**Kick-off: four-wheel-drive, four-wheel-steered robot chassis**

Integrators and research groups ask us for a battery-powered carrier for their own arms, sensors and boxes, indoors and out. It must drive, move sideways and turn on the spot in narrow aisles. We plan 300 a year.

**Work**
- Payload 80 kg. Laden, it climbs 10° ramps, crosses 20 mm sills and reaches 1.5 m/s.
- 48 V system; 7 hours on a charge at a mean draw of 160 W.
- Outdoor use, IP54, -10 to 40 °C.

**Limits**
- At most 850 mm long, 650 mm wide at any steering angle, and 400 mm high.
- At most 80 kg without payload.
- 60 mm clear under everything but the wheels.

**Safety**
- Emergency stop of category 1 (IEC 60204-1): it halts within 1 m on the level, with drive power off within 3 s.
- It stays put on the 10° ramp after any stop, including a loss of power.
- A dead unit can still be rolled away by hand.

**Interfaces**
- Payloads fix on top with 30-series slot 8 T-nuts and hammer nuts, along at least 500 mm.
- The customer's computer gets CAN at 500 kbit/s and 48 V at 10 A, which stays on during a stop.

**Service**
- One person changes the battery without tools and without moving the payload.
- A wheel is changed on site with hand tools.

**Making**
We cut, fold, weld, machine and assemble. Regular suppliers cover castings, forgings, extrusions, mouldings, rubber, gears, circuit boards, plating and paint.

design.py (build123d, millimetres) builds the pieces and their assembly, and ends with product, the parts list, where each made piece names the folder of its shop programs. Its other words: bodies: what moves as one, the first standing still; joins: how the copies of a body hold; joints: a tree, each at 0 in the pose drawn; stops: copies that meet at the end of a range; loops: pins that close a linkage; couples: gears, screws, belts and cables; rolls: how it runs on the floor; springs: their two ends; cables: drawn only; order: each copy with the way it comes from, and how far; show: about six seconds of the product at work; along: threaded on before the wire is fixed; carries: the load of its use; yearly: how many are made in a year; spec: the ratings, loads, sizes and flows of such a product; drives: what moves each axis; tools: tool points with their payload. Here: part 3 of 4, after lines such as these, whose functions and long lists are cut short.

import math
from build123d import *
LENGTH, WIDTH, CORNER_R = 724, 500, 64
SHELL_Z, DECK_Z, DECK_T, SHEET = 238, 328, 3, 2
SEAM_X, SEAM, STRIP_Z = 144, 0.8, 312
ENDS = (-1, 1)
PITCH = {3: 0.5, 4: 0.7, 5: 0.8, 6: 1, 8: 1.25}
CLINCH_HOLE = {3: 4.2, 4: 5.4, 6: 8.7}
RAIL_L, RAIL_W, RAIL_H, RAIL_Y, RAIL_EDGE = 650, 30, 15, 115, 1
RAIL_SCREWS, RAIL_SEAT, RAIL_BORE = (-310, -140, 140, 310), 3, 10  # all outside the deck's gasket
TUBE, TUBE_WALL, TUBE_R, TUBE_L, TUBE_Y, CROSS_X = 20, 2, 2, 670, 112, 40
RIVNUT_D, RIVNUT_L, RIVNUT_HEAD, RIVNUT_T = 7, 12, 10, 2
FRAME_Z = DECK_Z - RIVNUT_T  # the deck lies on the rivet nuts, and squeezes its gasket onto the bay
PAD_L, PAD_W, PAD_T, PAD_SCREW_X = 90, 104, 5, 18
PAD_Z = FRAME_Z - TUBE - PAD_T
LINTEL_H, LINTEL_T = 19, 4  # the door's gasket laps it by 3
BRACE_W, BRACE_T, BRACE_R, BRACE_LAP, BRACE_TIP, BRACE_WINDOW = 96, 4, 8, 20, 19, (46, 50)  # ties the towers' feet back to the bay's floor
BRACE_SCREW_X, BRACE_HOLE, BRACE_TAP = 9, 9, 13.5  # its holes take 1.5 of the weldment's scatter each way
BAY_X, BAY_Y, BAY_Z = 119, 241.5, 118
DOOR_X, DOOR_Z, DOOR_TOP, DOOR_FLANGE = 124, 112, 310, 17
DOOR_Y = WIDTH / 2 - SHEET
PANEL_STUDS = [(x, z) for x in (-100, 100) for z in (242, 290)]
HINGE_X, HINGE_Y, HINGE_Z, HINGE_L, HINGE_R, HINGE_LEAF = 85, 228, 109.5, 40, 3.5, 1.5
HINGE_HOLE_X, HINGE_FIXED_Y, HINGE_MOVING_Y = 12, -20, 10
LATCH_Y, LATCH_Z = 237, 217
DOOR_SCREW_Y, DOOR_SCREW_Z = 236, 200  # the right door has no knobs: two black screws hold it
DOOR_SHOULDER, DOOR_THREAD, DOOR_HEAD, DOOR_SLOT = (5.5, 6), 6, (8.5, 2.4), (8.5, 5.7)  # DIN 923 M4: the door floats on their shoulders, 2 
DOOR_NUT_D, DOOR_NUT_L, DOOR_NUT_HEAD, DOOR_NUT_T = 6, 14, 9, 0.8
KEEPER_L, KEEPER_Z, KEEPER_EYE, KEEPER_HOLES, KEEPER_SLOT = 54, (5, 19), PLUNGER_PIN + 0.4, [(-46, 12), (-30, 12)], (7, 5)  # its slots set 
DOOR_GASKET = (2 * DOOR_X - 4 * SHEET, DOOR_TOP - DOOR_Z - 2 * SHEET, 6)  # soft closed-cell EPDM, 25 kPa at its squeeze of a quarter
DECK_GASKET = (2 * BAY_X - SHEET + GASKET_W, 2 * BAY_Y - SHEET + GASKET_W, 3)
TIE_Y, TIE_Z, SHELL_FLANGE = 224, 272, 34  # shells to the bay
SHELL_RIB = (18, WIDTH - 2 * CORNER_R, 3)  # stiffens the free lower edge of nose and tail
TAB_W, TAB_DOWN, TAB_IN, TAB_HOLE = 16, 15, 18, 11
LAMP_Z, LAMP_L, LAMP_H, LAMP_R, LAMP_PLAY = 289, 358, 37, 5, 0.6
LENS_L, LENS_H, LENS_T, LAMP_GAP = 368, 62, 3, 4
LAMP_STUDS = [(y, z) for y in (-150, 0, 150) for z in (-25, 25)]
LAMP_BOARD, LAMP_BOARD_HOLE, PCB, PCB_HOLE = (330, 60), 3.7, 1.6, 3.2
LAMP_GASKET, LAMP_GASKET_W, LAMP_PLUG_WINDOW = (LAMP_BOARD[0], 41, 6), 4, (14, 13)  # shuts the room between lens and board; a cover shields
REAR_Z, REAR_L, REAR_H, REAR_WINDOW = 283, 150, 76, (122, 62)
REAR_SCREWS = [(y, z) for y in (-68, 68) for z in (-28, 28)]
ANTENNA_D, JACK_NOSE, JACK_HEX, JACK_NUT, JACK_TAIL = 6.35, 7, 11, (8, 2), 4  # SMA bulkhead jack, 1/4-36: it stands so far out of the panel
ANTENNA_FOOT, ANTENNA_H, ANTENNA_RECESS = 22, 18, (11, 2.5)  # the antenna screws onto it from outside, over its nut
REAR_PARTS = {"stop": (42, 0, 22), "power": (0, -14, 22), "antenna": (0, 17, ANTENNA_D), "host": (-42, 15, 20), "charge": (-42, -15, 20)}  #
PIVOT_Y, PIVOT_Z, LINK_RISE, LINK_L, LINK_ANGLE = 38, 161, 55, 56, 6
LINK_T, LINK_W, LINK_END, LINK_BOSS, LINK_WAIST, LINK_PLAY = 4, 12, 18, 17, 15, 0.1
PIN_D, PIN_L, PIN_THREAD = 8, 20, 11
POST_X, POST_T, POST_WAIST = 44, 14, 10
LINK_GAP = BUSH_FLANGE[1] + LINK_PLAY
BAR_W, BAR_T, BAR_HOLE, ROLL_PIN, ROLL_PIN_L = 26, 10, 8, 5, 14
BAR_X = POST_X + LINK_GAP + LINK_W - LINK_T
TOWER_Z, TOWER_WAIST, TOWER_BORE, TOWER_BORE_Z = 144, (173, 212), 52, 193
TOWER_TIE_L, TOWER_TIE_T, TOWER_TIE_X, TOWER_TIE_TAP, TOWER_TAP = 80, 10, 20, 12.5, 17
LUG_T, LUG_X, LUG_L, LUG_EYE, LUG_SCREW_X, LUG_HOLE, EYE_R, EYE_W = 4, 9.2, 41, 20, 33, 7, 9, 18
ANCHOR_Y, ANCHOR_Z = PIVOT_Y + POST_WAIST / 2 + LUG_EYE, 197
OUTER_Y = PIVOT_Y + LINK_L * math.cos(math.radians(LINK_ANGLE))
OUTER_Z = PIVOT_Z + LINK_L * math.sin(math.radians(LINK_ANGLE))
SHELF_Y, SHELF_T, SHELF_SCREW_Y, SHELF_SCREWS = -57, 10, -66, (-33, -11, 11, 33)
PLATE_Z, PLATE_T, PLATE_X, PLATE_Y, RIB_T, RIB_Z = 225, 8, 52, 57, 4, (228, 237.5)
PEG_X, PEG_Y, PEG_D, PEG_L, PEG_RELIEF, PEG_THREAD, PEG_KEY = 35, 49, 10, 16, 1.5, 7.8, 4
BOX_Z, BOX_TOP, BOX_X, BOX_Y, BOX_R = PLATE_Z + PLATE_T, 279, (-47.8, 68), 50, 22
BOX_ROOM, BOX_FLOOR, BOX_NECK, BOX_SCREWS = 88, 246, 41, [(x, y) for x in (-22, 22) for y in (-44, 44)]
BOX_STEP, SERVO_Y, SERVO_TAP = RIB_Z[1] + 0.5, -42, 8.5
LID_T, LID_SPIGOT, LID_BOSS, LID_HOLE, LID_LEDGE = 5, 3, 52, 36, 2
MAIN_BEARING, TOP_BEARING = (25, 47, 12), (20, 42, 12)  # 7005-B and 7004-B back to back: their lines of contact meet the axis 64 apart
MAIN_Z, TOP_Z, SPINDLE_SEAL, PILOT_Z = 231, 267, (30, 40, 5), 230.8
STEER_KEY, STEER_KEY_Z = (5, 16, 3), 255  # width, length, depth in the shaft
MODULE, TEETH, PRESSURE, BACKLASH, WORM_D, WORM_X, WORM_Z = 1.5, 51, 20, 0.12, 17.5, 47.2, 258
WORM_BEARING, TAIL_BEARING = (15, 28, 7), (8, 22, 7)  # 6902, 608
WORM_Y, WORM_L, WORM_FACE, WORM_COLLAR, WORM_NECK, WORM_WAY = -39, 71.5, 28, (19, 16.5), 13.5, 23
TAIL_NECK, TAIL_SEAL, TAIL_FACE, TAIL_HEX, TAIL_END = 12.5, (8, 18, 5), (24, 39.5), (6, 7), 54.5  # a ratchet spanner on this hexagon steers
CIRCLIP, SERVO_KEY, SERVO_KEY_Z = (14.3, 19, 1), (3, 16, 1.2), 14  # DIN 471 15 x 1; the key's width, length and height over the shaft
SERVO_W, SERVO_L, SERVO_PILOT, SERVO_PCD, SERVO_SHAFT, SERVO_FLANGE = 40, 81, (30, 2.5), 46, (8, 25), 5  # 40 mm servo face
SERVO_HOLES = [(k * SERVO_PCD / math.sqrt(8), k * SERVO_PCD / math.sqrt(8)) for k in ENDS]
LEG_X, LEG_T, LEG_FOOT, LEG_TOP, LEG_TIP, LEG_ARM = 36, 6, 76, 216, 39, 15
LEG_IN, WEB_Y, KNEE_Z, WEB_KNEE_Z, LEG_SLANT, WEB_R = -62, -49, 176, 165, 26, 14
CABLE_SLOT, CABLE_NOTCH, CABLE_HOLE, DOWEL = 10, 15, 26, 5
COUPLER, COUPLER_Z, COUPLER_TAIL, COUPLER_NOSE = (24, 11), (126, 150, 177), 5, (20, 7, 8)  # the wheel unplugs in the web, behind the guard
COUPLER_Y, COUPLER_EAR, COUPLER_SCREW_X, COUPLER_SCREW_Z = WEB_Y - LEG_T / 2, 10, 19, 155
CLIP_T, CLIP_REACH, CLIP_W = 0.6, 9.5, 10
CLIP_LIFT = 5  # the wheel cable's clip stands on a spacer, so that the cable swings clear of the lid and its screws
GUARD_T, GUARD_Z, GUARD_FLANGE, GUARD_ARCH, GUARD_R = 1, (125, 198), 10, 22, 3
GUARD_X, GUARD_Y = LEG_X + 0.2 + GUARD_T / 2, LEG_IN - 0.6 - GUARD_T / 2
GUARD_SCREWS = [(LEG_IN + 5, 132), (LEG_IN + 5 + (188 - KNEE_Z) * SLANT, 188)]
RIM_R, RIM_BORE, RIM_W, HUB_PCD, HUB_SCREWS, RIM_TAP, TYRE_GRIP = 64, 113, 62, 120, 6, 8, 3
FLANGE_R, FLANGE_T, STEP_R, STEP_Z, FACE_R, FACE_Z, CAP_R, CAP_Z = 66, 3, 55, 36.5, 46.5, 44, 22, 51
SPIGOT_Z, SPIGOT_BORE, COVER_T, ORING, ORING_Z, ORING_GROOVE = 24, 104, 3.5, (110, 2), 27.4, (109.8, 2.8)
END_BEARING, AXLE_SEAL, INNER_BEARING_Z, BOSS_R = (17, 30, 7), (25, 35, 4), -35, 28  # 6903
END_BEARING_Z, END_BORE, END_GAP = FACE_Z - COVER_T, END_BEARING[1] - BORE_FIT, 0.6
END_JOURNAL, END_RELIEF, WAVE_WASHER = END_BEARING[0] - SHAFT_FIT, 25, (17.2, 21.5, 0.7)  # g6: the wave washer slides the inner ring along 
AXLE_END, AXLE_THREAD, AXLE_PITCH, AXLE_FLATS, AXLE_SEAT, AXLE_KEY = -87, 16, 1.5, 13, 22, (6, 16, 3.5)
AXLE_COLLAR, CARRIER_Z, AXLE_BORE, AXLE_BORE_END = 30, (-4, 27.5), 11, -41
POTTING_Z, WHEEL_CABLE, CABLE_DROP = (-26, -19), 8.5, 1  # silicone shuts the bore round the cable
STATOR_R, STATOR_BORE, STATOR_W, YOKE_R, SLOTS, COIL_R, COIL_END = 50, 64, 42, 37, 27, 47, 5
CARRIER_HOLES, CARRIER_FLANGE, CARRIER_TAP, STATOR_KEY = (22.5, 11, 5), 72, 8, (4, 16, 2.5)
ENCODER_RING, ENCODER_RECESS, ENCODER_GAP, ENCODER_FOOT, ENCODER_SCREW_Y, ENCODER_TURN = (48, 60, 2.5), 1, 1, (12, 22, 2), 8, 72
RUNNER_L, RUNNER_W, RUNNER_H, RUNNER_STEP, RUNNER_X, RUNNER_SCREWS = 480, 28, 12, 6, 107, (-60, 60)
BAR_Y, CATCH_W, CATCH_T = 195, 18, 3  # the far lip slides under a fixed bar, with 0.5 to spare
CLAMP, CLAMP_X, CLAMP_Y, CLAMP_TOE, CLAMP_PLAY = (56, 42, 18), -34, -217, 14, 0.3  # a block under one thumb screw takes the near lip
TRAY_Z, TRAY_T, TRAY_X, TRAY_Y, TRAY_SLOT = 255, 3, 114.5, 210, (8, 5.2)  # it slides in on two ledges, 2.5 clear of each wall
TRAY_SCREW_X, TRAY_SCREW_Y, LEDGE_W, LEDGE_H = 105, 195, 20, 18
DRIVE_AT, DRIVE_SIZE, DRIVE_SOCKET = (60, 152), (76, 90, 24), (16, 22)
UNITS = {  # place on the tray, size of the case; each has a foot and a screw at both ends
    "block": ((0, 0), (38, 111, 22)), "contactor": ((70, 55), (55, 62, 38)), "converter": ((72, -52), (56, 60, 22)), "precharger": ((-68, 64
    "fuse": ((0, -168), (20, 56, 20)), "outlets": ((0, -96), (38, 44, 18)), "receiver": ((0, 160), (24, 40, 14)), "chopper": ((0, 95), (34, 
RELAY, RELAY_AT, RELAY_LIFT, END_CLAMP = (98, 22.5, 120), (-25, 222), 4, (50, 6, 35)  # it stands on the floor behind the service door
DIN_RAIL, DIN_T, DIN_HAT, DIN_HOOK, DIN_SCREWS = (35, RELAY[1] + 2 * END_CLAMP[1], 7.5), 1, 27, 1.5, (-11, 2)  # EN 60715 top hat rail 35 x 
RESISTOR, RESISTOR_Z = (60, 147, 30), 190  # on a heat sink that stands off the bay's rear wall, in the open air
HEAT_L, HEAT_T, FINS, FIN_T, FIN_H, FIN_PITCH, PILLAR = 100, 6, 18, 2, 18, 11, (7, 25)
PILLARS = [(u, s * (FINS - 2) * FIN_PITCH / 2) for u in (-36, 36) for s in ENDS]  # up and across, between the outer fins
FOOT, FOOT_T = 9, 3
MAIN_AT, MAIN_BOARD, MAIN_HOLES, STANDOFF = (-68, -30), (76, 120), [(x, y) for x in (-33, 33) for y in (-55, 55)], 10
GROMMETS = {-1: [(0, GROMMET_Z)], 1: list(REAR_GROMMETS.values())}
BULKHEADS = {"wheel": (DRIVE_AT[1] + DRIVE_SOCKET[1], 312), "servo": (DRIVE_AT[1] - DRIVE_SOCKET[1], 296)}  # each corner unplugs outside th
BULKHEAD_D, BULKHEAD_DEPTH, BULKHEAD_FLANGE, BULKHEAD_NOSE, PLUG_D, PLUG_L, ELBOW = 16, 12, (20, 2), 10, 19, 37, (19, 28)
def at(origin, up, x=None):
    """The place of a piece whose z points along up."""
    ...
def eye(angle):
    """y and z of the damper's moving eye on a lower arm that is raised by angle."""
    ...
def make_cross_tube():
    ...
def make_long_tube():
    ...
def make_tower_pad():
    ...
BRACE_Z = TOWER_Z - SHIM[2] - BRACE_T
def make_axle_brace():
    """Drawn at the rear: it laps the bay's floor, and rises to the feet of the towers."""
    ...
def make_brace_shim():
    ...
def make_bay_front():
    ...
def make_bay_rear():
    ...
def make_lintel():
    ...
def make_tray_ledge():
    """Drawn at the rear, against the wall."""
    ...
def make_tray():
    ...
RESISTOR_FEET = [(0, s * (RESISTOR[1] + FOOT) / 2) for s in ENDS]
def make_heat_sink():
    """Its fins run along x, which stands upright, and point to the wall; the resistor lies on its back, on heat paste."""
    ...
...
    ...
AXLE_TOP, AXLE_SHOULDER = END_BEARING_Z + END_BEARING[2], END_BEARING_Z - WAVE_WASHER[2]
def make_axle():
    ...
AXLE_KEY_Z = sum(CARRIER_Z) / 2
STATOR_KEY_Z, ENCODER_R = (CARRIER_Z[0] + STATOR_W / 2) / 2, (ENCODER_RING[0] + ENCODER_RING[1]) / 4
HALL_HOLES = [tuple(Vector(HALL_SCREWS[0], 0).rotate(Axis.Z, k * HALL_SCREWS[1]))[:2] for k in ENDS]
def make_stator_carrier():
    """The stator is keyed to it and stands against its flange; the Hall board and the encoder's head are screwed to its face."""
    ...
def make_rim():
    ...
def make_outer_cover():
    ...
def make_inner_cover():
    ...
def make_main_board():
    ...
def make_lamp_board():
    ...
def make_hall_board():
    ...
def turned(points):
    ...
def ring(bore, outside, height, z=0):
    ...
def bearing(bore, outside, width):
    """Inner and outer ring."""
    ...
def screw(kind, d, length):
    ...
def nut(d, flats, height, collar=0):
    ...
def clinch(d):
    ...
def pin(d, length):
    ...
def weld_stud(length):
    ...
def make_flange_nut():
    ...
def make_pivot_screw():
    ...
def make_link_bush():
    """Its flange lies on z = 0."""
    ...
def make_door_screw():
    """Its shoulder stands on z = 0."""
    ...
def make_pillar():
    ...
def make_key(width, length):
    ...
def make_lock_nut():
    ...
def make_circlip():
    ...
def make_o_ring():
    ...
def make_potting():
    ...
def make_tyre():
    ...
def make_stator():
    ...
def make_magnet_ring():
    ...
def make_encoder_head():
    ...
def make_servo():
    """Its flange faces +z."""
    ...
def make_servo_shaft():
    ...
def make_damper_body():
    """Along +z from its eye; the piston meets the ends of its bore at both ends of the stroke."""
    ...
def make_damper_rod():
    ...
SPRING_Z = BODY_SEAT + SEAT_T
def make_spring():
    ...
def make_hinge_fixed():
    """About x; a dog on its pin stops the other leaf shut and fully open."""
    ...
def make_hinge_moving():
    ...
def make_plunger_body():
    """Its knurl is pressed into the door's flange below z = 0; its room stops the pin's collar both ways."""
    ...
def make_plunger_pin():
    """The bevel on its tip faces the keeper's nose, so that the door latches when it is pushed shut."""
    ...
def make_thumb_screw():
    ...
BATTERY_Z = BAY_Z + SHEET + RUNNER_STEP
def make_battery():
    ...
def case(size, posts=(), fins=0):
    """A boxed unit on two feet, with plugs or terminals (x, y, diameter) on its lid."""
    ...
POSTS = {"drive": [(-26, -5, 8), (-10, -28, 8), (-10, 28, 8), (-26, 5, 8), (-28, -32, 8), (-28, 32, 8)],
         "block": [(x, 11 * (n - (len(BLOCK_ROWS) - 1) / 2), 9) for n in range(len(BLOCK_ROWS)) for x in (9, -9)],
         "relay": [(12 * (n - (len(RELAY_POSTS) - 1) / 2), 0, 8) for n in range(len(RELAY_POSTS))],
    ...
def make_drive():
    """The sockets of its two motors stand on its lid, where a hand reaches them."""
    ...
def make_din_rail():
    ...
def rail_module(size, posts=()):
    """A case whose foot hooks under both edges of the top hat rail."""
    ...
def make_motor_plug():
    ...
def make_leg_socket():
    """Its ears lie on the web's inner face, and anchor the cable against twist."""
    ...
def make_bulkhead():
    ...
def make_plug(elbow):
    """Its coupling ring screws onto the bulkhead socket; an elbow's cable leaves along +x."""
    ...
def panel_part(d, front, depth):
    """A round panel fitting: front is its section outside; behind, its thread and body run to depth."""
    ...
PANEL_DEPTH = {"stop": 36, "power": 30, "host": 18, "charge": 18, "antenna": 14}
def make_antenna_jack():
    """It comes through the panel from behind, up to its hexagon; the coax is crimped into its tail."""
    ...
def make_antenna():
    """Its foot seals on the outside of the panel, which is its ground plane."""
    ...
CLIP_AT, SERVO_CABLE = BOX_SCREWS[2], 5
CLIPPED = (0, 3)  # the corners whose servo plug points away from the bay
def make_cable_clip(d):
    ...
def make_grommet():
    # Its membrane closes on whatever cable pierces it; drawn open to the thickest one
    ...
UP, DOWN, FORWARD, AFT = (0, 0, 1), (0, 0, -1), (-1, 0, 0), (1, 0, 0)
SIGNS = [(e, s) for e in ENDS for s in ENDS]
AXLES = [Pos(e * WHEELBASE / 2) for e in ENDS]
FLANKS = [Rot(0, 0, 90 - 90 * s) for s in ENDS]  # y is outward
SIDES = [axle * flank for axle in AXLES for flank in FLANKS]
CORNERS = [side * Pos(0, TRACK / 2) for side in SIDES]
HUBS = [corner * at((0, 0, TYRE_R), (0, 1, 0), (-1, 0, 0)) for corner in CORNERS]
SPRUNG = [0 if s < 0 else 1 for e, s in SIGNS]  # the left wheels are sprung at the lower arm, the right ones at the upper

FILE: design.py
ARMS = [side * Pos(0, PIVOT_Y, PIVOT_Z + level * LINK_RISE) * Rot(LINK_ANGLE, 0, 0) * Pos(0, LINK_L / 2) for side in SIDES for level in (0, 1)]
LINKS = [arm * at((e * (BAR_X + LINK_T), 0, 0), (-e, 0, 0), (0, 1, 0)) for arm in ARMS for e in ENDS]
LUG_FEET = [foot for k, side in enumerate(SIDES) for foot in (
    ARMS[2 * k + SPRUNG[k]] * Pos(0, 0, BAR_T / 2),
    side * at((0, LUG_EYE - ANCHOR_Y, ANCHOR_Z + SPRUNG[k] * LINK_RISE), (0, -1, 0), (-1, 0, 0)))]
LUGS = [foot * Rot(0, 0, turn) for foot in LUG_FEET for turn in (0, 180)]
EYES = [foot * Rot(0, 0, 180 - 180 * SPRUNG[n // 2]) * at((LUG_X + LUG_T, 0, LUG_EYE), (1, 0, 0))  # the upper bolts' tips point away from the servos
        for n, foot in enumerate(LUG_FEET)]
DAMPERS = [side * at((0, -ANCHOR_Y, ANCHOR_Z + level * LINK_RISE), (0, eye(0)[0] + ANCHOR_Y, eye(0)[1] - ANCHOR_Z), (1, 0, 0)) for side, level in zip(SIDES, SPRUNG)]
SERVOS = [corner * at((WORM_X, SERVO_Y, WORM_Z), (0, 1, 0), (1, 0, 0)) for corner in CORNERS]
WORMS = [servo * Pos(0, 0, WORM_Y - SERVO_Y) for servo in SERVOS]
LOOP_SCREWS = [(e * s * CLIP_AT[0], -CLIP_AT[1]) for e, s in SIGNS]  # the lid's outer screw that is furthest from the bay
LOOP_CLIPS = [corner * Pos(*xy, BOX_TOP + LID_T + CLIP_LIFT) for corner, xy in zip(CORNERS, LOOP_SCREWS)]
COUPLERS = [corner * Pos(0, COUPLER_Y, COUPLER_Z[1]) for corner in CORNERS]
CARRIERS = [hub * Rot(0, 0, 90) for hub in HUBS]
ENCODERS = [carrier * Rot(0, 0, ENCODER_TURN) * Pos(ENCODER_R, 0, CARRIER_Z[1]) for carrier in CARRIERS]
COVERS = [hub * Rot(0, turn, 0) for hub in HUBS for turn in (0, 180)]
HINGES = [flank * Pos(e * HINGE_X, HINGE_Y, HINGE_Z) for flank in FLANKS for e in ENDS]
PLUNGERS = [FLANKS[0] * at((e * DOOR_X, LATCH_Y, LATCH_Z), (e, 0, 0), (0, 1, 0)) for e in ENDS]
KEEPERS = [FLANKS[0] * Plane.YZ.location * Pos(LATCH_Y, LATCH_Z, e * (BAY_X + SHEET / 2) - SHEET / 2) for e in ENDS]
KEEPER_STUDS = [FLANKS[0] * at((e * BAY_X, LATCH_Y + y, LATCH_Z + rise), (e, 0, 0)) for e in ENDS for y, rise in KEEPER_HOLES]
DOOR_SCREWS = [at((e * (BAY_X + DOOR_NUT_T), DOOR_SCREW_Y, DOOR_SCREW_Z), (e, 0, 0)) for e in ENDS]
SOCKETS = {name: [at((e * BAY_X, s * y, z), (e, 0, 0), DOWN) for e, s in SIGNS] for name, (y, z) in BULKHEADS.items()}
BRAKE_WALL = at((BAY_X, 0, RESISTOR_Z), AFT, UP)
BRAKE = BRAKE_WALL * Pos(0, 0, PILLAR[1] + HEAT_T)
DIN = Pos(*RELAY_AT, BAY_Z + SHEET)
PANELS = [flank * at((0, DOOR_Y, 0), (0, 1, 0), (-1, 0, 0)) for flank in FLANKS]
TIES = [at((e * BAY_X, s * TIE_Y, TIE_Z), (e, 0, 0)) for e, s in SIGNS]
LAMP = at((SHEET - LENGTH / 2, 0, LAMP_Z), (-1, 0, 0), (0, -1, 0))
REAR = at((LENGTH / 2, 0, REAR_Z), (1, 0, 0), (0, 1, 0))
FITTINGS = {name: REAR * Pos(y, z, SHEET) for name, (y, z, d) in REAR_PARTS.items()}
TRAY_CORNERS = [Pos(e * TRAY_SCREW_X, s * TRAY_SCREW_Y, TRAY_Z) for e, s in SIGNS]
BAR_Z, LAMP_BACK = BAY_Z + SHEET + RUNNER_H, -LENS_T - LAMP_GAP - PCB
RUNNERS = [Pos(e * RUNNER_X, 0, BAY_Z + SHEET) * Rot(0, 0, 90 - 90 * e) for e in ENDS]
DRIVES = [Pos(e * DRIVE_AT[0], s * DRIVE_AT[1], TRAY_Z) * Rot(0, 0, 90 - 90 * e) for e, s in SIGNS]
ON_TRAY = {name: Pos(*place, TRAY_Z) for name, (place, size) in UNITS.items()}
MAIN = Pos(*MAIN_AT, TRAY_Z - TRAY_T + STANDOFF)
HALLS = [carrier * Pos(0, 0, CARRIER_Z[1]) * Rot(0, 0, 180) for carrier in CARRIERS]
FLIP = Rot(180, 0, 0)

if __name__ == "__main__":
    long_tube, cross_tube, tower_pad, lintel = make_long_tube(), make_cross_tube(), make_tower_pad(), make_lintel()
    tower, tower_tie, upright, link, arm_bar, damper_lug = make_tower(), make_tower_tie(), make_upright(), make_link(), make_arm_bar(), make_damper_lug()
    damper_body, damper_rod, spring, pivot_screw = make_damper_body(), make_damper_rod(), make_spring(), make_pivot_screw()
    carrier_plate, stop_peg, gear_housing, gear_lid = make_carrier_plate(), make_stop_peg(), make_gear_housing(), make_gear_lid()
    spindle, worm_wheel, worm, servo, servo_shaft, lock_nut = make_spindle(), make_worm_wheel(), make_worm(), make_servo(), make_servo_shaft(), make_lock_nut()
    leg_side, leg_web, leg_top, cable_guard, cable_clip = make_leg_side(), make_leg_web(), make_leg_top(), make_cable_guard(), make_cable_clip(SERVO_CABLE)
    axle_brace, spindle_cap, wheel_clip, circlip = make_axle_brace(), make_spindle_cap(), make_cable_clip(WHEEL_CABLE), make_circlip()

    encoder_head, encoder_ring, bulkhead, wheel_plug, servo_plug = make_encoder_head(), ring(*ENCODER_RING), make_bulkhead(), make_plug(False), make_plug(True)
    axle, stator_carrier, rim, outer_cover, inner_cover = make_axle(), make_stator_carrier(), make_rim(), make_outer_cover(), make_inner_cover()
    tyre, stator, magnet_ring, hall_board, o_ring = make_tyre(), make_stator(), make_magnet_ring(), make_hall_board(), make_o_ring()
    door_panel, door_gasket, keeper, plunger_body, plunger_pin = make_door_panel(), make_door_gasket(), make_keeper(), make_plunger_body(), make_plunger_pin()
    hinge_fixed, hinge_moving, side_strip, shell_tab, shell_rib = make_hinge_fixed(), make_hinge_moving(), make_side_strip(), make_shell_tab(), make_shell_rib()
    rail, rail_cap, battery_runner, drive, grommet = make_rail(), make_rail_cap(), make_battery_runner(), make_drive(), make_grommet()
    main_bearing, top_bearing, worm_bearing, tail_bearing, end_bearing = (bearing(*b) for b in (MAIN_BEARING, TOP_BEARING, WORM_BEARING, TAIL_BEARING, END_BEARING))
    spindle_seal, axle_seal, wave_washer, potting = ring(*SPINDLE_SEAL), ring(*AXLE_SEAL), ring(*WAVE_WASHER), make_potting()
    bush, roll_pin, dowel = make_link_bush(), ring(3, ROLL_PIN, ROLL_PIN_L), pin(DOWEL, 12)
    worm_spacer, tail_seal, motor_plug, leg_socket = make_worm_spacer(), ring(*TAIL_SEAL), make_motor_plug(), make_leg_socket()
    brace_shim, tray_ledge, pillar, end_clamp, door_screw = make_brace_shim(), make_tray_ledge(), make_pillar(), rail_module(END_CLAMP), make_door_screw()
    steer_key, axle_key, stator_key = (make_key(*key[:2]) for key in (STEER_KEY, AXLE_KEY, STATOR_KEY))
    cap = {size: screw("cap", *size) for size in ((3, 10), (4, 12), (4, 20), (4, 25), (4, 35), (5, 60), (5, 65), (8, 20), (8, 45))}
    button = {size: screw("button", *size) for size in ((3, 6), (3, 8), (4, 8), (4, 12), (5, 12), (5, 16))}
    flanged = {size: screw("flanged", *size) for size in ((4, 8), (6, 16))}
    sunk = {size: screw("sunk", *size) for size in ((3, 8), (6, 12), (6, 16))}
    clinch_3, clinch_4 = clinch(3), clinch(4)
    eye_nut, axle_nut, axle_washer = nut(8, 13, 6.8, 2.4), nut(AXLE_THREAD, 24, 14.8), ring(17, 30, 3)
    lamp_stud, panel_stud, standoff = weld_stud(20), weld_stud(8), ring(3, CLINCH_HOLE[3], STANDOFF)
    flange_nut, lamp_spacer, shell_spacer, clip_spacer = make_flange_nut(), ring(3.2, 8, LAMP_GAP), ring(4.3, 8, SEAM_X - BAY_X), ring(5.3, CLIP_W, CLIP_LIFT)
    rivet_nut = turned([(2.5, -RIVNUT_L), (RIVNUT_D / 2, -RIVNUT_L), (RIVNUT_D / 2, 0), (RIVNUT_HEAD / 2, 0), (RIVNUT_HEAD / 2, RIVNUT_T), (2.5, RIVNUT_T)])
    door_nut = turned([(0, -DOOR_NUT_L), (DOOR_NUT_D / 2, -DOOR_NUT_L), (DOOR_NUT_D / 2, 0), (DOOR_NUT_HEAD / 2, 0), (DOOR_NUT_HEAD / 2, DOOR_NUT_T), (2, DOOR_NUT_T),
                       (2, 2 - DOOR_NUT_L), (0, 2 - DOOR_NUT_L)])
    stop_button = panel_part(22, [(14, 0), (14, 4), (9, 4), (9, 10), (16, 10), (16, 15), (11, 19), (0, 20)], PANEL_DEPTH["stop"])
    power_switch = panel_part(22, [(12.5, 0), (12.5, 1.5), (9, 2.5), (0, 2.5)], PANEL_DEPTH["power"])
    host_socket, charge_socket = (panel_part(20, [(11.5, 0), (11.5, 2), (10, 2), (10, 9), (8, 9), (8, 1), (0, 1)], PANEL_DEPTH[name]) for name in ("host", "charge"))
    nut_22, nut_20, nut_16 = nut(22, 25, 3), nut(20, 23, 3), nut(BULKHEAD_D, 19, 3)
    units = {name: case(size, POSTS[name], 7 * (name == "chopper")) for name, (place, size) in UNITS.items()}

    assembly = Compound(children=[
        Location() * make_bay_front(),  # Bay front-1
        Location() * make_bay_rear(),  # Bay rear-1
        *[f * Pos(0, TUBE_Y, FRAME_Z - TUBE / 2) * long_tube for f in FLANKS],  # Long tube
        *[a * Pos(k * CROSS_X, 0, FRAME_Z - TUBE / 2) * Rot(0, 0, 90) * cross_tube for a in AXLES for k in ENDS],  # Cross tube
        *[a * Pos(0, 0, PAD_Z) * tower_pad for a in AXLES],  # Tower pad
        *[f * at((0, BAY_Y - LINTEL_T, FRAME_Z - LINTEL_H / 2), (0, 1, 0), (1, 0, 0)) * lintel for f in FLANKS],  # Lintel
        *[Pos(x, s * RAIL_Y, FRAME_Z) * rivet_nut for s in ENDS for x in RAIL_SCREWS],  # Rivet nut
        *[at((e * BAY_X, y, z), (e, 0, 0)) * grommet for e in ENDS for y, z in GROMMETS[e]],  # Grommet
        *[Rot(0, 0, 90 - 90 * e) * axle_brace for e in ENDS],  # Axle brace
        *[p * bulkhead for p in SOCKETS["wheel"]],  # Wheel socket
        *[p * bulkhead for p in SOCKETS["servo"]],  # Servo socket
        *[p * Pos(0, 0, -SHEET) * FLIP * nut_16 for places in SOCKETS.values() for p in places],  # Bulkhead nut
        *[p * wheel_plug for p in SOCKETS["wheel"]],  # Wheel plug
        *[p * servo_plug for p in SOCKETS["servo"]],  # Servo plug
        BRAKE * case(RESISTOR, fins=13),  # Brake resistor-1
        *[BRAKE * Pos(*xy, FOOT_T) * button[4, 12] for xy in RESISTOR_FEET],  # Resistor screw
        BRAKE * Pos(0, 0, -HEAT_T) * make_heat_sink(),  # Heat sink-1
        *[BRAKE * Pos(*xy) * button[4, 12] for xy in PILLARS],  # Sink screw
        *[BRAKE_WALL * Pos(*xy) * pillar for xy in PILLARS],  # Sink pillar
        *[BRAKE_WALL * Pos(*xy, -SHEET) * FLIP * clinch_4 for xy in PILLARS],  # Resistor nut
        *[p * Pos(0, PIVOT_Y) * tower for p in SIDES],  # Tower
        *[p * Pos(e * PAD_SCREW_X, PIVOT_Y, PAD_Z + PAD_T) * cap[8, 20] for p in SIDES for e in ENDS],  # Tower screw
        *[p * Pos(0, PIVOT_Y, BRACE_Z + BRACE_T) * brace_shim for p in SIDES],  # Brace shim
        *[p * Pos(e * BRACE_SCREW_X, PIVOT_Y, BRACE_Z) * FLIP * flanged[6, 16] for p in SIDES for e in ENDS],  # Brace screw
        *[a * Pos(0, 0, TOWER_Z + TOWER_TIE_T / 2) * tower_tie for a in AXLES],  # Tower tie
        *[p * at((e * TOWER_TIE_X, PIVOT_Y + POST_T / 2, TOWER_Z + TOWER_TIE_T / 2), (0, 1, 0)) * cap[4, 25] for p in SIDES for e in ENDS],  # Tie screw
        *[p * arm_bar for p in ARMS],  # Arm bar
        *[p * link for p in LINKS],  # Link
        *[p * face * Pos(k * LINK_L / 2) * bush for p in LINKS for face in (FLIP, Pos(0, 0, LINK_W)) for k in ENDS],  # Link bush
        *[p * Pos(k * BAR_HOLE) * roll_pin for p in LINKS for k in ENDS],  # Spring pin
        *[p * Pos(k * LINK_L / 2, 0, -LINK_GAP) * FLIP * pivot_screw for k in ENDS for p in LINKS],  # Pivot screw
        *[p * damper_lug for p in LUGS],  # Damper lug
        *[p * Pos(LUG_SCREW_X, k * LUG_HOLE, LUG_T) * button[5, 12] for p in LUGS for k in ENDS],  # Lug screw
        *[p * damper_body for p in DAMPERS],  # Damper body
        *[p * damper_rod for p in DAMPERS],  # Damper rod
        *[p * Pos(0, 0, SPRING_Z) * spring for p in DAMPERS],  # Coil spring
        *[p * cap[8, 45] for p in EYES],  # Eye bolt
        *[p * Pos(0, 0, -2 * (LUG_X + LUG_T)) * FLIP * eye_nut for p in EYES],  # Eye nut
        *[p * Pos(0, OUTER_Y, OUTER_Z) * upright for p in SIDES],  # Upright
        *[p * carrier_plate for p in CORNERS],  # Carrier plate
        *[p * Pos(x, SHELF_SCREW_Y, BOX_Z) * sunk[6, 16] for p in CORNERS for x in SHELF_SCREWS],  # Carrier screw
        *[p * Pos(e * PEG_X, PEG_Y, PLATE_Z) * stop_peg for p in CORNERS for e in ENDS],  # Stop peg
        *[p * Pos(0, 0, PLATE_Z) * spindle_seal for p in CORNERS],  # Spindle seal
        *[p * gear_housing for p in CORNERS],  # Gear housing
        *[p * gear_lid for p in CORNERS],  # Gear lid
        *[CORNERS[k] * Pos(*CLIP_AT, BOX_TOP + LID_T) * cable_clip for k in CLIPPED],  # Cable clip
        *[p * wheel_clip for p in LOOP_CLIPS],  # Wheel cable clip
        *[p * Pos(0, 0, -CLIP_LIFT) * clip_spacer for p in LOOP_CLIPS],  # Clip spacer
        *[p * Pos(0, 0, CLIP_T) * cap[5, 65] for p in LOOP_CLIPS],  # Long housing screw
        *[p * motor_plug for p in COUPLERS],  # Motor plug
        *[p * leg_socket for p in COUPLERS],  # Leg socket
        *[p * at((e * COUPLER_SCREW_X, COUPLER_Y - COUPLER[1] / 2, COUPLER_SCREW_Z), (0, -1, 0)) * button[4, 8] for p in CORNERS for e in ENDS],  # Socket screw
        *[p * Pos(*xy, BOX_TOP + LID_T + CLIP_T * (xy == CLIP_AT and k in CLIPPED)) * cap[5, 60] for k, p in enumerate(CORNERS) for xy in BOX_SCREWS if xy != LOOP_SCREWS[k]],  # Housing screw
        *[p * Pos(0, 0, MAIN_Z) * main_bearing[0] for p in CORNERS],  # Lower bearing inner
        *[p * Pos(0, 0, MAIN_Z) * main_bearing[1] for p in CORNERS],  # Lower bearing outer
        *[p * Pos(0, 0, TOP_Z) * top_bearing[0] for p in CORNERS],  # Upper bearing inner
        *[p * Pos(0, 0, TOP_Z) * top_bearing[1] for p in CORNERS],  # Upper bearing outer
        *[p * spindle for p in CORNERS],  # Spindle
        *[p * at((TOP_BEARING[0] / 2 - STEER_KEY[2], 0, STEER_KEY_Z), (1, 0, 0), UP) * steer_key for p in CORNERS],  # Spindle key
        *[p * Pos(0, 0, WORM_Z) * worm_wheel for p in CORNERS],  # Worm wheel
        *[p * Pos(0, 0, TOP_TOP) * lock_nut for p in CORNERS],  # Spindle nut
        *[p * spindle_cap for p in CORNERS],  # Spindle cap
        *[p * worm for p in WORMS],  # Worm
        *[p * Pos(0, 0, NEAR_Z) * worm_bearing[0] for p in WORMS],  # Worm bearing inner
        *[p * Pos(0, 0, NEAR_Z) * worm_bearing[1] for p in WORMS],  # Worm bearing outer
        *[p * Pos(0, 0, WORM_L - TAIL_BEARING[2]) * tail_bearing[0] for p in WORMS],  # Tail bearing inner
        *[p * Pos(0, 0, WORM_L - TAIL_BEARING[2]) * tail_bearing[1] for p in WORMS],  # Tail bearing outer
        *[p * Pos(0, 0, NEAR_Z - CIRCLIP[2]) * circlip for p in WORMS],  # Worm circlip
        *[p * Pos(0, 0, SERVO_PILOT[1]) * worm_spacer for p in SERVOS],  # Worm spacer
        *[p * Pos(0, 0, TAIL_FACE[1] - TAIL_SEAL[2] - WORM_Y) * tail_seal for p in WORMS],  # Tail seal
        *[p * servo for p in SERVOS],  # Steering servo
        *[p * servo_shaft for p in SERVOS],  # Servo rotor
        *[p * Pos(x, -y, -SERVO_FLANGE) * FLIP * cap[4, 12] for p in SERVOS for x, y in SERVO_HOLES],  # Servo screw
        *[p * Pos(0, 0, LEG_PLATE_Z) * leg_top for p in CORNERS],  # Leg top
        *[p * leg_web for p in CORNERS],  # Leg web
        *[p * Plane.YZ.offset(x).location * leg_side for p in CORNERS for x in (-LEG_X, WEB_X)],  # Leg side
        *[p * Pos(x, y, LEG_PLATE_Z) * dowel for p in CORNERS for x, y in FLANGE_DOWELS],  # Leg dowel
        *[p * Pos(x, y, LEG_PLATE_Z) * FLIP * sunk[6, 12] for p in CORNERS for x, y in FLANGE_SCREWS],  # Leg screw
        *[p * cable_guard for p in CORNERS],  # Cable guard
        *[p * at((e * (GUARD_X + GUARD_T / 2), y, z), (e, 0, 0)) * button[3, 6] for p in CORNERS for e in ENDS for y, z in GUARD_SCREWS],  # Guard screw
        *[p * axle for p in HUBS],  # Axle
        *[p * Pos(0, 0, WEB_Y - LEG_T) * FLIP * axle_washer for p in HUBS],  # Axle washer
        *[p * Pos(0, 0, WEB_Y - LEG_T - 3) * FLIP * axle_nut for p in HUBS],  # Axle nut
        *[p * at((0, AXLE_SEAT / 2 - AXLE_KEY[2], AXLE_KEY_Z), (0, 1, 0), UP) * axle_key for p in HUBS],  # Axle key
        *[p * stator_carrier for p in CARRIERS],  # Stator carrier
        *[p * at((STATOR_BORE / 2 - STATOR_KEY[2], 0, STATOR_KEY_Z), (1, 0, 0), UP) * stator_key for p in CARRIERS],  # Stator key
        *[p * stator for p in HUBS],  # Hub stator
        *[p * hall_board for p in HALLS],  # Hall board
        *[p * Pos(x, y, PCB) * button[3, 8] for p in HALLS for x, y in HALL_HOLES],  # Hall screw
        *[p * encoder_head for p in ENCODERS],  # Encoder head
        *[p * Pos(0, k * ENCODER_SCREW_Y, ENCODER_FOOT[2]) * button[3, 8] for p in ENCODERS for k in ENDS],  # Encoder screw
        *[p * Pos(0, 0, END_BEARING_Z - ENCODER_RING[2]) * encoder_ring for p in HUBS],  # Encoder ring
        *[p * Pos(0, 0, INNER_BEARING_Z) * main_bearing[0] for p in HUBS],  # Hub bearing inner
        *[p * Pos(0, 0, INNER_BEARING_Z) * main_bearing[1] for p in HUBS],  # Hub bearing outer
        *[p * Pos(0, 0, END_BEARING_Z) * end_bearing[0] for p in HUBS],  # End bearing inner
        *[p * Pos(0, 0, END_BEARING_Z) * end_bearing[1] for p in HUBS],  # End bearing outer
        *[p * Pos(0, 0, AXLE_SHOULDER) * wave_washer for p in HUBS],  # Wave washer
        *[p * potting for p in HUBS],  # Axle potting
        *[p * Pos(0, 0, INNER_BEARING_Z - AXLE_SEAL[2] - 0.3) * axle_seal for p in HUBS],  # Axle seal
        *[p * rim for p in HUBS],  # Rim
        *[p * Pos(0, 0, -SPIGOT_Z) * magnet_ring for p in HUBS],  # Magnet rotor
        *[p * tyre for p in HUBS],  # Tyre
        *[p * outer_cover for p in COVERS[0::2]],  # Outer cover
        *[p * inner_cover for p in COVERS[1::2]],  # Inner cover
        *[p * Pos(0, 0, ORING_Z) * o_ring for p in COVERS],  # Cover O-ring
        *[p * q * Pos(0, 0, RIM_W / 2 + FLANGE_T) * cap[3, 10] for p in COVERS for q in PolarLocations(HUB_PCD / 2, HUB_SCREWS).locations],  # Cover screw
        *[p * battery_runner for p in RUNNERS],  # Battery runner
        *[p * Pos(0, y, -SHEET) * FLIP * button[4, 12] for p in RUNNERS for y in RUNNER_SCREWS],  # Runner screw
        Pos(0, 0, BATTERY_Z) * make_battery(),  # Battery-1
        Pos(0, BAR_Y, BAR_Z) * make_battery_bar(),  # Battery bar-1
        *[Pos(e * RUNNER_X, BAR_Y, BAR_Z + CATCH_T) * cap[4, 20] for e in ENDS],  # Bar screw
        *[Pos(e * RUNNER_X, BAR_Y, BAY_Z) * FLIP * clinch_4 for e in ENDS],  # Bar nut
        Pos(CLAMP_X, CLAMP_Y, BAY_Z + SHEET) * make_battery_clamp(),  # Battery clamp-1
        Pos(CLAMP_X, CLAMP_Y, BAY_Z + SHEET + CLAMP[2]) * make_thumb_screw(),  # Thumb screw-1
        Pos(CLAMP_X, CLAMP_Y, BAY_Z) * FLIP * clinch(6),  # Clamp nut-1
        Location() * make_tray(),  # Tray-1
        *[Rot(0, 0, 90 - 90 * e) * tray_ledge for e in ENDS],  # Tray ledge
        *[p * flanged[4, 8] for p in TRAY_CORNERS],  # Tray screw
        *[p * Pos(0, 0, -TRAY_T - SHEET) * FLIP * clinch_4 for p in TRAY_CORNERS],  # Tray nut
        DIN * make_din_rail(),  # Relay rail-1
        *[DIN * Pos(0, y, DIN_T) * button[4, 8] for y in DIN_SCREWS],  # Relay rail screw
        *[DIN * Pos(0, y, -SHEET) * FLIP * clinch_4 for y in DIN_SCREWS],  # Relay rail nut
        DIN * rail_module(RELAY, POSTS["relay"]),  # Stop relay-1
        *[DIN * Pos(0, s * (RELAY[1] + END_CLAMP[1]) / 2) * end_clamp for s in ENDS],  # End clamp
        *[p * drive for p in DRIVES],  # Motor drive
        ON_TRAY["block"] * units["block"],  # Distribution block-1
        ON_TRAY["contactor"] * units["contactor"],  # Contactor-1
        ON_TRAY["precharger"] * units["precharger"],  # Precharger-1
        ON_TRAY["converter"] * units["converter"],  # Converter-1
        ON_TRAY["fuse"] * units["fuse"],  # Fuse holder-1
        ON_TRAY["outlets"] * units["outlets"],  # Outlet fuse box-1
        ON_TRAY["receiver"] * units["receiver"],  # Radio receiver-1
        ON_TRAY["chopper"] * units["chopper"],  # Brake chopper-1
        *[Pos(x, y, TRAY_Z + FOOT_T) * button[4, 8] for x, y in unit_screws()],  # Unit screw
        *[Pos(x, y, TRAY_Z - TRAY_T) * FLIP * clinch_4 for x, y in unit_screws()],  # Unit nut
        *[MAIN * Pos(x, y, -STANDOFF) * standoff for x, y in MAIN_HOLES],  # Standoff
        MAIN * make_main_board(),  # Main board-1
        *[MAIN * Pos(x, y, PCB) * button[3, 6] for x, y in MAIN_HOLES],  # Board screw
        Location() * make_front_shell(),  # Front shell-1
        Location() * make_rear_shell(),  # Rear shell-1
        *[Pos(e * (LENGTH / 2 - SHEET - SHELL_RIB[0] / 2), 0, SHELL_Z) * shell_rib for e in ENDS],  # Shell rib
        *[p * Pos(0, (DECK_Z + STRIP_Z) / 2) * side_strip for p in PANELS],  # Side strip
        *[p * shell_tab for p in tab_places()],  # Shell tab
        *[p * Pos(0, TAB_HOLE, -SHEET) * FLIP * clinch_3 for p in tab_places()],  # Tab nut
        *[p * shell_spacer for p in TIES],  # Shell spacer
        *[p * Pos(0, 0, SEAM_X - BAY_X + SHEET) * clinch_4 for p in TIES],  # Shell nut
        *[p * Pos(0, 0, -SHEET) * FLIP * cap[4, 35] for p in TIES],  # Shell screw
        LAMP * make_lamp_lens(),  # Lamp lens-1
        LAMP * Pos(0, 0, SHEET) * make_lamp_mask(),  # Lamp mask-1
        LAMP * Pos(0, 0, -LENS_T - (LAMP_GAP + LAMP_GASKET[2]) / 2) * make_lamp_gasket(),  # Lamp gasket-1
        LAMP * Pos(0, 0, LAMP_BACK) * make_lamp_board(),  # Lamp board-1
        LAMP * Pos(0, 0, LAMP_BACK - SHEET) * make_lamp_cover(),  # Lamp cover-1
        *[LAMP * Pos(y, z) * FLIP * lamp_stud for y, z in LAMP_STUDS],  # Lamp stud
        *[LAMP * Pos(y, z, -LENS_T) * FLIP * lamp_spacer for y, z in LAMP_STUDS],  # Lamp spacer
        *[LAMP * Pos(y, z, LAMP_BACK - SHEET) * FLIP * flange_nut for y, z in LAMP_STUDS],  # Lamp nut
        REAR * make_rear_panel(),  # Rear panel-1
        *[REAR * Pos(y, z, -SHEET) * FLIP * clinch_3 for y, z in REAR_SCREWS],  # Rear panel nut
        *[REAR * Pos(y, z, SHEET) * button[3, 6] for y, z in REAR_SCREWS],  # Rear panel screw
        FITTINGS["stop"] * stop_button,  # Emergency stop button-1
        FITTINGS["power"] * power_switch,  # Power switch-1
        FITTINGS["host"] * host_socket,  # Host socket-1
        FITTINGS["charge"] * charge_socket,  # Charge socket-1
        *[FITTINGS[name] * Pos(0, 0, -SHEET) * FLIP * nut_22 for name in ("stop", "power")],  # Switch nut
        *[FITTINGS[name] * Pos(0, 0, -SHEET) * FLIP * nut_20 for name in ("host", "charge")],  # Socket nut
        FITTINGS["antenna"] * make_antenna_jack(),  # Coax jack-1
        FITTINGS["antenna"] * nut(ANTENNA_D, *JACK_NUT),  # Jack nut-1
        FITTINGS["antenna"] * make_antenna(),  # Antenna-1
        Pos(0, 0, DECK_Z) * make_deck(),  # Deck-1
        Pos(0, 0, DECK_Z - DECK_GASKET[2]) * make_deck_gasket(),  # Deck gasket-1
        *[Pos(x, y, DECK_Z + DECK_T) * sunk[3, 8] for x, y in deck_screws()],  # Deck screw
        *[Pos(0, s * RAIL_Y, DECK_Z + DECK_T) * rail for s in ENDS],  # Rail
        *[Pos(x, s * RAIL_Y, DECK_Z + DECK_T + RAIL_SEAT) * button[5, 16] for s in ENDS for x in RAIL_SCREWS],  # Rail screw
        *[Pos(e * RAIL_L / 2, s * RAIL_Y, DECK_Z + DECK_T) * Rot(0, 0, 90 - 90 * e) * rail_cap for s in ENDS for e in ENDS],  # Rail cap
        FLANKS[0] * make_door(),  # Door-1
        FLANKS[1] * make_service_door(),  # Service door-1
        *[p * door_panel for p in PANELS],  # Door panel
        *[p * Pos(0, DOOR_TOP - DOOR_GASKET[1] / 2, -SHEET - DOOR_GASKET[2]) * door_gasket for p in PANELS],  # Door gasket
        *[p * Pos(x, z) * FLIP * panel_stud for p in PANELS for x, z in PANEL_STUDS],  # Panel stud
        *[p * Pos(x, z, -SHEET) * FLIP * flange_nut for p in PANELS for x, z in PANEL_STUDS],  # Panel nut
        *[p * plunger_body for p in PLUNGERS],  # Latch body
        *[p * plunger_pin for p in PLUNGERS],  # Latch pin
        *[p * keeper for p in KEEPERS],  # Keeper
        *[p * panel_stud for p in KEEPER_STUDS],  # Keeper stud
        *[p * Pos(0, 0, SHEET) * flange_nut for p in KEEPER_STUDS],  # Keeper nut
        *[p * door_screw for p in DOOR_SCREWS],  # Door screw
        *[p * Pos(0, 0, -DOOR_NUT_T) * door_nut for p in DOOR_SCREWS],  # Door nut

        *[p * hinge_fixed for p in HINGES],  # Hinge fixed leaf
        *[p * hinge_moving for p in HINGES],  # Hinge moving leaf
        *[p * Pos(k * HINGE_HOLE_X, y, z - HINGE_Z - HINGE_LEAF) * FLIP * button[3, 6] for y, z in ((HINGE_FIXED_Y, BAY_Z), (HINGE_MOVING_Y, DOOR_Z)) for p in HINGES for k in ENDS],  # Hinge screw
        *[p * Pos(k * HINGE_HOLE_X, y, z - HINGE_Z + SHEET) * clinch_3 for y, z in ((HINGE_FIXED_Y, BAY_Z), (HINGE_MOVING_Y, DOOR_Z)) for p in HINGES for k in ENDS],  # Hinge nut
    ])

# ---------------------------------------------------------------- the product
def made(material, finish, **more):
    return {"material": material, "finish": finish, **more}


def bought(name, finish, material=None, grams=None, **more):
    return {"bought": name, "finish": finish, **({"material": material} if material else {}), **({"grams": grams} if grams else {}), **more}


# Screws are set with thread lock, which also seals the threads that pass through the bay's walls. Those next to plastic, and those that
# the user undoes, have a nylon patch instead; those that pass the walls in a plain hole have a seal as well.
LOCKS = {"Unit screw": "nylon patch", "Bar screw": "nylon patch", "Runner screw": "nylon patch, O-ring under the head", "Axle nut": "thread lock, 70 N m",
         "Socket screw": "nylon patch", "Shell screw": "thread lock, O-ring under the head"}


def fastener(name, size, finish):
    lock = LOCKS.get(name, "thread lock" * name.endswith("screw"))
    return bought(f"{size}, {lock}" if lock else size, finish)


def thread(male, d, pitch, z0, z1):
    return [{"male": male, "d": d, "pitch": pitch, "from": [0, 0, z0], "to": [0, 0, z1]}]


STEEL, FRAME_STEEL, ALLOY, ALU, ALU_SHEET = "mild steel S235", "structural steel S355", "alloy steel 42CrMo4", "aluminium 6061-T6", "aluminium 5052-H32"
BLACK, WHITE, BRIGHT, DARK, ANODISED = "#1e1e20 paint", "white paint", "zinc steel", "blackened steel", "#262628 anodised aluminium"
FLAKE = "black zinc flake"
DAMPER = "coil-over damper 128.5 mm, 16 mm stroke, spring 56 N/mm, with preload ring and rubber end stops"
SERVO = "servo motor 48 V 150 W 0.48 N m 3000 rpm, 40 mm flange, pilot 30 x 2.5, shaft 8 x 25 with key 3 x 16, IP65, with multi-turn absolute encoder"
WORM_SET = "matched worm set 51:1, module 1.5: hardened and ground worm with keyed socket and hexagon tail, throated bronze wheel"
HUB_MOTOR = "frameless brushless outrunner motor 48 V 350 W 12 N m, 27 slots and 30 poles, 113 x 52, with Hall sensors and thermistor in its slots"
HINGE = "cranked stainless hinge 40 mm with 115 degree stop"
LATCH = "press-in slam plunger, bevelled non-rotating pin 4, stroke 3, knob 11"
MOTOR_POLES = {"Wheel": "3 poles of 20 A and 8 for signals", "Servo": "3 poles of 10 A and 4 for signals"}

MADE = {
    "Bay front": made(STEEL, BLACK), "Bay rear": made(STEEL, BLACK), "Long tube": made(FRAME_STEEL, BLACK), "Cross tube": made(FRAME_STEEL, BLACK),
    "Tower pad": made(STEEL, BLACK), "Lintel": made(STEEL, BLACK), "Axle brace": made(FRAME_STEEL, BLACK),
    "Tower": made(ALU, ANODISED), "Tower tie": made(ALU, ANODISED), "Upright": made(ALU, ANODISED), "Link": made("aluminium 7075-T6", ANODISED), "Arm bar": made(ALU, ANODISED),
    "Damper lug": made(FRAME_STEEL, FLAKE), "Carrier plate": made(ALU, ANODISED), "Gear housing": made(ALU, ANODISED), "Gear lid": made(ALU, ANODISED),
    "Stop peg": made("free-cutting steel 11SMnPb30", FLAKE, threads=thread(True, 6, 1, PEG_RELIEF, PEG_THREAD)),  # set with thread lock
    "Spindle": made(ALLOY, FLAKE), "Spindle cap": made("acetal (POM)", "black plastic"),
    "Leg top": made(FRAME_STEEL, BLACK), "Leg web": made(FRAME_STEEL, BLACK), "Leg side": made(FRAME_STEEL, BLACK), "Cable guard": made("steel DC01", BLACK),
    "Axle": made(ALLOY, BRIGHT), "Stator carrier": made(ALU, "aluminium"), "Rim": made(ALU, "aluminium"),
    "Outer cover": made(ALU, "aluminium"), "Inner cover": made(ALU, "aluminium"),
    "Battery runner": made("acetal (POM)", "white plastic"), "Battery bar": made(FRAME_STEEL, BRIGHT), "Battery clamp": made(ALU, ANODISED), "Tray": made(ALU_SHEET, "aluminium"),
    "Front shell": made(ALU_SHEET, WHITE), "Rear shell": made(ALU_SHEET, WHITE), "Side strip": made(ALU_SHEET, WHITE), "Shell rib": made(ALU_SHEET, WHITE), "Shell tab": made(ALU_SHEET, WHITE),
    "Lamp lens": made("acrylic", "white plastic"), "Lamp mask": made("acrylic", "black plastic"), "Lamp gasket": made("foam", "black foam"),
    "Lamp cover": made(ALU_SHEET, BLACK), "Rear panel": made(ALU_SHEET, BLACK),
    "Deck": made(ALU_SHEET, BLACK), "Deck gasket": made("foam", "black foam"), "Rail": made("aluminium 6063-T6", "aluminium"), "Rail cap": made("TPU", "black plastic"),
    "Door": made(ALU_SHEET, BLACK), "Service door": made(ALU_SHEET, BLACK), "Door panel": made(ALU_SHEET, WHITE), "Door gasket": made("foam", "black foam"),
    "Keeper": made("stainless steel 304", "stainless steel"),
    "Main board": made("FR4", "green plastic"), "Lamp board": made("FR4", "white plastic"), "Hall board": made("FR4", "green plastic"),
    "Brace shim": made(ALU_SHEET, ANODISED), "Tray ledge": made(STEEL, BLACK), "Heat sink": made("aluminium 6063-T6", ANODISED), "Worm spacer": made(ALU, "aluminium")}

BOUGHT = {
    "Tyre": bought("solid rubber tyre 200 x 67, bore 122, stretched on its rim and bonded", "black rubber", "rubber NR", 1200),
    "Hub stator": bought(HUB_MOTOR, "copper", "steel", 1320),
    "Magnet rotor": bought(HUB_MOTOR, "steel", "steel", 700),
    "Encoder ring": bought("axial magnetic encoder ring 48 x 60 x 2.5, 64 poles", DARK, "stainless steel 430", 12),
    "Encoder head": bought("magnetic encoder read head 5 V, 4096 counts a turn, with lead and plug", "black plastic", "PA6", 4),
    "Steering servo": bought(SERVO, "black paint", "aluminium", 560), "Servo rotor": bought(SERVO, "steel", "steel"),
    "Worm": bought(WORM_SET, "steel", ALLOY), "Worm wheel": bought(WORM_SET, "bronze", "phosphor bronze"),
    "Damper body": bought(DAMPER, ANODISED, "aluminium", 90), "Damper rod": bought(DAMPER, DARK, "steel", 90), "Coil spring": bought(DAMPER, BLACK, "spring steel", 190),
    "Hinge fixed leaf": bought(HINGE, "stainless steel", "stainless steel 304"), "Hinge moving leaf": bought(HINGE, "stainless steel", "stainless steel 304"),
    "Latch body": bought(LATCH, "stainless steel", "stainless steel 303"), "Latch pin": bought(LATCH, "stainless steel", "stainless steel 303"),
    "Battery": bought("sealed LiFePO4 battery pack 48 V 24 Ah 60 A with protection board (BMS), thermistor, CAN, delayed switch input and plug", "#2c3440 paint", "aluminium", 11000),
    "Motor drive": bought("two-axis brushless servo drive 48 V, 25 A and 10 A peak, CAN, with supply current limit, dynamic brake, run input with stored stop move, and safe torque off", "#30343a paint", "aluminium", 280),
    "Distribution block": bought("two-pole fuse block 58 V 100 A, ten pairs of terminals, with a live and a switched plus rail", "grey plastic", "PA6", 155),
    "Contactor": bought("DC contactor 80 A, coil 48 V 3 W, with mirror contact", "black plastic", "PA6", 350),
    "Precharger": bought("precharge module 48 V, 33 ohm, with coil output", "black plastic", "ABS", 60),
    "Stop relay": bought("two-channel safety relay 48 V for top hat rail, 22.5 wide: two instant contacts and two with off-delay 2 s, 3 A, monitored start", "#d8b020 plastic", "PA6", 280),
    "Relay rail": bought("top hat rail EN 60715 35 x 7.5, cut to length", BRIGHT, "steel"), "End clamp": bought("end clamp for top hat rail 35", "grey plastic", "PA6", 8),
    "Converter": bought("DC-DC converter 48 V to 12 V 60 W with input fuse", "aluminium", "aluminium", 130),
    "Fuse holder": bought("MIDI fuse holder with fuse 60 A 58 V", "black plastic", "PA6", 45),
    "Outlet fuse box": bought("fuse box 58 V: fuse 20 A with ideal diode of 2 milliohms, fuse 10 A, two through terminals", "aluminium", "aluminium", 70),
    "Radio receiver": bought("2.4 GHz radio receiver 5 V with SBUS output and antenna socket", "black plastic", "ABS", 15),
    "Brake chopper": bought("brake chopper 56 V 15 A for an outside resistor", "#c8a040 paint", "aluminium", 50),
    "Brake resistor": bought("aluminium-clad brake resistor 4.7 ohm 200 W, 650 W for 30 s, IP65, with thermal switch and lead", "aluminium", "aluminium", 450),
    **{f"{name} socket": bought(f"keyed bulkhead socket M16, IP67, {poles}, with inner lead and plug", "chrome", "zinc", 20,
                                threads=thread(True, BULKHEAD_D, 1, -BULKHEAD_DEPTH, 0) + thread(True, BULKHEAD_D, 1, BULKHEAD_FLANGE[1], BULKHEAD_NOSE))
       for name, poles in MOTOR_POLES.items()},
    **{f"{name} plug": bought(f"keyed cable plug M16, IP67, {poles}, with crimp contacts and gland", "black plastic", "PA6", 20,
                              threads=thread(False, BULKHEAD_D, 1, BULKHEAD_FLANGE[1], BULKHEAD_NOSE)) for name, poles in MOTOR_POLES.items()},
    "Motor plug": bought(f"keyed flat push-fit plug, IP67, {MOTOR_POLES['Wheel']}, moulded onto the motor's lead", "black plastic", "PA6", 15),
    "Leg socket": bought(f"keyed flat push-fit socket with two ears, IP67, {MOTOR_POLES['Wheel']}, moulded onto the wheel cable", "black plastic", "PA6", 18),
    "Sink pillar": bought("hexagon pillar M4 x 25, male and female, thread lock", "stainless steel", "stainless steel 303",
                          threads=thread(True, 4, 0.7, 0, -8) + thread(False, 4, 0.7, PILLAR[1], PILLAR[1] - 10)),
    "Bulkhead nut": bought("panel nut M16 x 1", "chrome", "brass", threads=thread(False, BULKHEAD_D, 1, 0, 3)),
    "Emergency stop button": bought("emergency stop button 22 mm, latching, two normally closed contacts 5 A, IP67 with potted leads", "#c0281e plastic", "PA6", 40, threads=thread(True, 22, 1, 0, -10)),
    "Power switch": bought("latching push switch 22 mm 5 A with charge indicator, IP67 with potted leads", "stainless steel", "stainless steel 304", 35, threads=thread(True, 22, 1, 0, -10)),
    "Host socket": bought("sealed circular socket M20, four sleeves, 10 A: CAN and 48 V", "chrome", "zinc", 18, threads=thread(True, 20, 1, 0, -10)),
    "Charge socket": bought("sealed circular socket M20, two pins, 25 A", "chrome", "zinc", 18, threads=thread(True, 20, 1, 0, -10)),
    "Antenna": bought("outside screw-on dome antenna 2.4 GHz, 22 x 18, IP67, with SMA plug", "black plastic", "ASA", threads=thread(False, ANTENNA_D, 0.7, ANTENNA_RECESS[1], JACK_NOSE + 1)),
    "Coax jack": bought("sealed SMA bulkhead jack, crimped to its coax lead", "stainless steel", "stainless steel 303", threads=thread(True, ANTENNA_D, 0.7, -SHEET, JACK_NOSE)),
    "Jack nut": bought("SMA panel nut 1/4-36", "stainless steel", "stainless steel 303", threads=thread(False, ANTENNA_D, 0.7, 0, JACK_NUT[1])),
    "Cable clip": bought("P-clip 5 mm", "stainless steel", "stainless steel 304"), "Wheel cable clip": bought("P-clip 8.5 mm", "stainless steel", "stainless steel 304"),
    "Switch nut": bought("panel nut M22 x 1", "chrome", "brass", threads=thread(False, 22, 1, 0, 3)),
    "Socket nut": bought("panel nut M20 x 1", "chrome", "brass", threads=thread(False, 20, 1, 0, 3)),
    **{f"{name} bearing {part}": {"bought": f"BEARING {size}"} for part in ("inner", "outer")  # all sealed both sides, C3 in the wheels and at the worm's thrust end
       for name, size in (("Worm", 6902), ("Tail", 608), ("Hub", 6005), ("End", 6903))},
    **{f"{name} bearing {part}": bought(f"sealed angular contact ball bearing {size}", "steel", "bearing steel 100Cr6") for part in ("inner", "outer")
       for name, size in (("Lower", "7005-B, 25 x 47 x 12"), ("Upper", "7004-B, 20 x 42 x 12"))},
    "Worm circlip": bought("circlip DIN 471 15 x 1", DARK, "spring steel", flexible=True),
    "Spindle seal": bought("lip seal 30 x 40 x 5", "black rubber", "rubber NBR"), "Axle seal": bought("lip seal 25 x 35 x 4", "black rubber", "rubber NBR"),
    "Tail seal": bought("lip seal 8 x 18 x 5", "black rubber", "rubber NBR"),
    "Cover O-ring": {"bought": "ORING 110x2"}, "Grommet": bought("membrane grommet for cables of 2 to 6, hole 10, wall 2", "black rubber", "rubber EPDM"),
    "Axle potting": bought("RTV silicone potting compound", "grey rubber", "silicone"),
    "Wave washer": bought("wave spring washer 17.2 x 21.5 x 0.4, 1.6 high free, 100 N at 0.7", DARK, "spring steel", flexible=True),
    "Link bush": bought("self-lubricating flanged plain bearing 8 x 10 x 6.5, flange 15 x 1, 80 MPa", "dark grey plastic", "PA6-GF30"),
    "Spring pin": bought("spring pin ISO 8752 5 x 14", DARK, "spring steel"), "Leg dowel": {"bought": "ISO2338 5x12"},
    "Spindle key": bought("parallel key DIN 6885 5 x 5 x 16", "steel", "steel C45"), "Axle key": bought("parallel key DIN 6885 6 x 6 x 16", "steel", "steel C45"),
    "Stator key": bought("parallel key DIN 6885 4 x 4 x 16", "steel", "steel C45"),
    "Thumb screw": bought("knurled thumb screw DIN 464 M6 x 25, nylon patch", "stainless steel", "stainless steel 303", threads=thread(True, 6, 1, 0, -25)),
    "Door nut": bought("closed-end blind rivet nut M4 with flat head", BRIGHT, "steel", threads=thread(False, 4, 0.7, DOOR_NUT_T, 2 - DOOR_NUT_L)),
    "Door screw": bought("slotted shoulder screw DIN 923 M4 x 6, nylon patch", FLAKE, "steel", threads=thread(True, 4, 0.7, 0, -DOOR_THREAD)),
    **{name: bought(f"flanged button head screw ISO 7380-2 M{d} x {length}, thread lock", finish, "steel", threads=thread(True, d, PITCH[d], 0, -length))
       for name, d, length, finish in (("Brace screw", 6, 16, FLAKE), ("Tray screw", 4, 8, BRIGHT))},
    "Pivot screw": bought("shoulder screw ISO 7379 8 x 20, M6, with thread lock", "stainless steel", "stainless steel 304", threads=thread(True, 6, 1, -PIN_L, -PIN_L - PIN_THREAD)),
    "Spindle nut": bought("self-locking slotted nut KM4, M20 x 1", "steel", "steel", threads=thread(False, 20, 1, 0, 6)),
    "Rivet nut": bought("blind rivet nut M5 with 2 mm spacer head", BRIGHT, "steel", threads=thread(False, 5, 0.8, -3, -RIVNUT_L)),
    "Lamp spacer": bought("spacer 3.2 x 8 x 4", "white plastic", "PA6"), "Shell spacer": bought("spacer 4.3 x 8 x 25", "aluminium", "aluminium"),
    "Clip spacer": bought("spacer 5.3 x 10 x 5", "stainless steel", "stainless steel 303"),
    **{name: fastener(name, size, BRIGHT) for name, size in {
        "Tower screw": "ISO4762 M8x20", "Eye bolt": "ISO4762 M8x45", "Eye nut": "ISO7040 M8", "Housing screw": "ISO4762 M5x60", "Servo screw": "ISO4762 M4x12",
        "Cover screw": "ISO4762 M3x10", "Axle nut": "ISO4032 M16x1.5", "Axle washer": "ISO7089 M16", "Rail screw": "ISO7380 M5x16", "Shell screw": "ISO4762 M4x35",
        "Unit screw": "ISO7380 M4x8", "Board screw": "ISO7380 M3x6", "Hinge screw": "ISO7380 M3x6", "Standoff": "STANDOFF M3x10",
        "Bar screw": "ISO4762 M4x20", "Shell nut": "CLINCH M4", "Tray nut": "CLINCH M4", "Unit nut": "CLINCH M4",
        "Tab nut": "CLINCH M3", "Rear panel nut": "CLINCH M3", "Hinge nut": "CLINCH M3", "Resistor nut": "CLINCH M4",
        "Long housing screw": "ISO4762 M5x65", "Hall screw": "ISO7380 M3x8", "Encoder screw": "ISO7380 M3x8", "Relay rail screw": "ISO7380 M4x8"}.items()},
    **{name: fastener(name, size, FLAKE) for name, size in {
        "Tie screw": "ISO4762 M4x25", "Lug screw": "ISO7380 M5x12", "Carrier screw": "ISO10642 M6x16", "Leg screw": "ISO10642 M6x12",
        "Guard screw": "ISO7380 M3x6", "Runner screw": "ISO7380 M4x12", "Rear panel screw": "ISO7380 M3x6",
        "Deck screw": "ISO10642 M3x8", "Bar nut": "CLINCH M4", "Clamp nut": "CLINCH M6", "Relay rail nut": "CLINCH M4", "Socket screw": "ISO7380 M4x8",
        "Resistor screw": "ISO7380 M4x12", "Sink screw": "ISO7380 M4x12"}.items()},
    **{name: bought("nylon-insert flange nut M3", BRIGHT, "steel", threads=thread(False, 3, 0.5, 0, 4.5)) for name in ("Panel nut", "Lamp nut", "Keeper nut")},
    **{name: bought(f"weld stud ISO 13918 PT M3 x {length}", finish, material, threads=thread(True, 3, 0.5, 1.5, length))
       for name, length, finish, material in (("Lamp stud", 20, "aluminium", ALU_SHEET), ("Panel stud", 8, "aluminium", ALU_SHEET),
                                              ("Keeper stud", 8, "stainless steel", "stainless steel 304"))}}


def of(piece, k=0, each=1):
    """The k-th set of copies of a piece."""
    return [f"{piece}-{k * each + n + 1}" for n in range(each)]


def one(piece, k=0):
    return f"{piece}-{k + 1}"


def ones(k, *pieces):
    return [one(piece, k) for piece in pieces]


def point(place, *xyz):
    return [round(v, 3) for v in (place * Pos(*xyz)).position]


def way(place, *xyz):
    return [round(v, 5) for v in (place * Pos(*xyz)).position - place.position]


def put(copies, direction=None, travel=40):
    return {"put": [copies] if isinstance(copies, str) else copies, **({"from": list(direction), "travel": travel} if direction else {})}
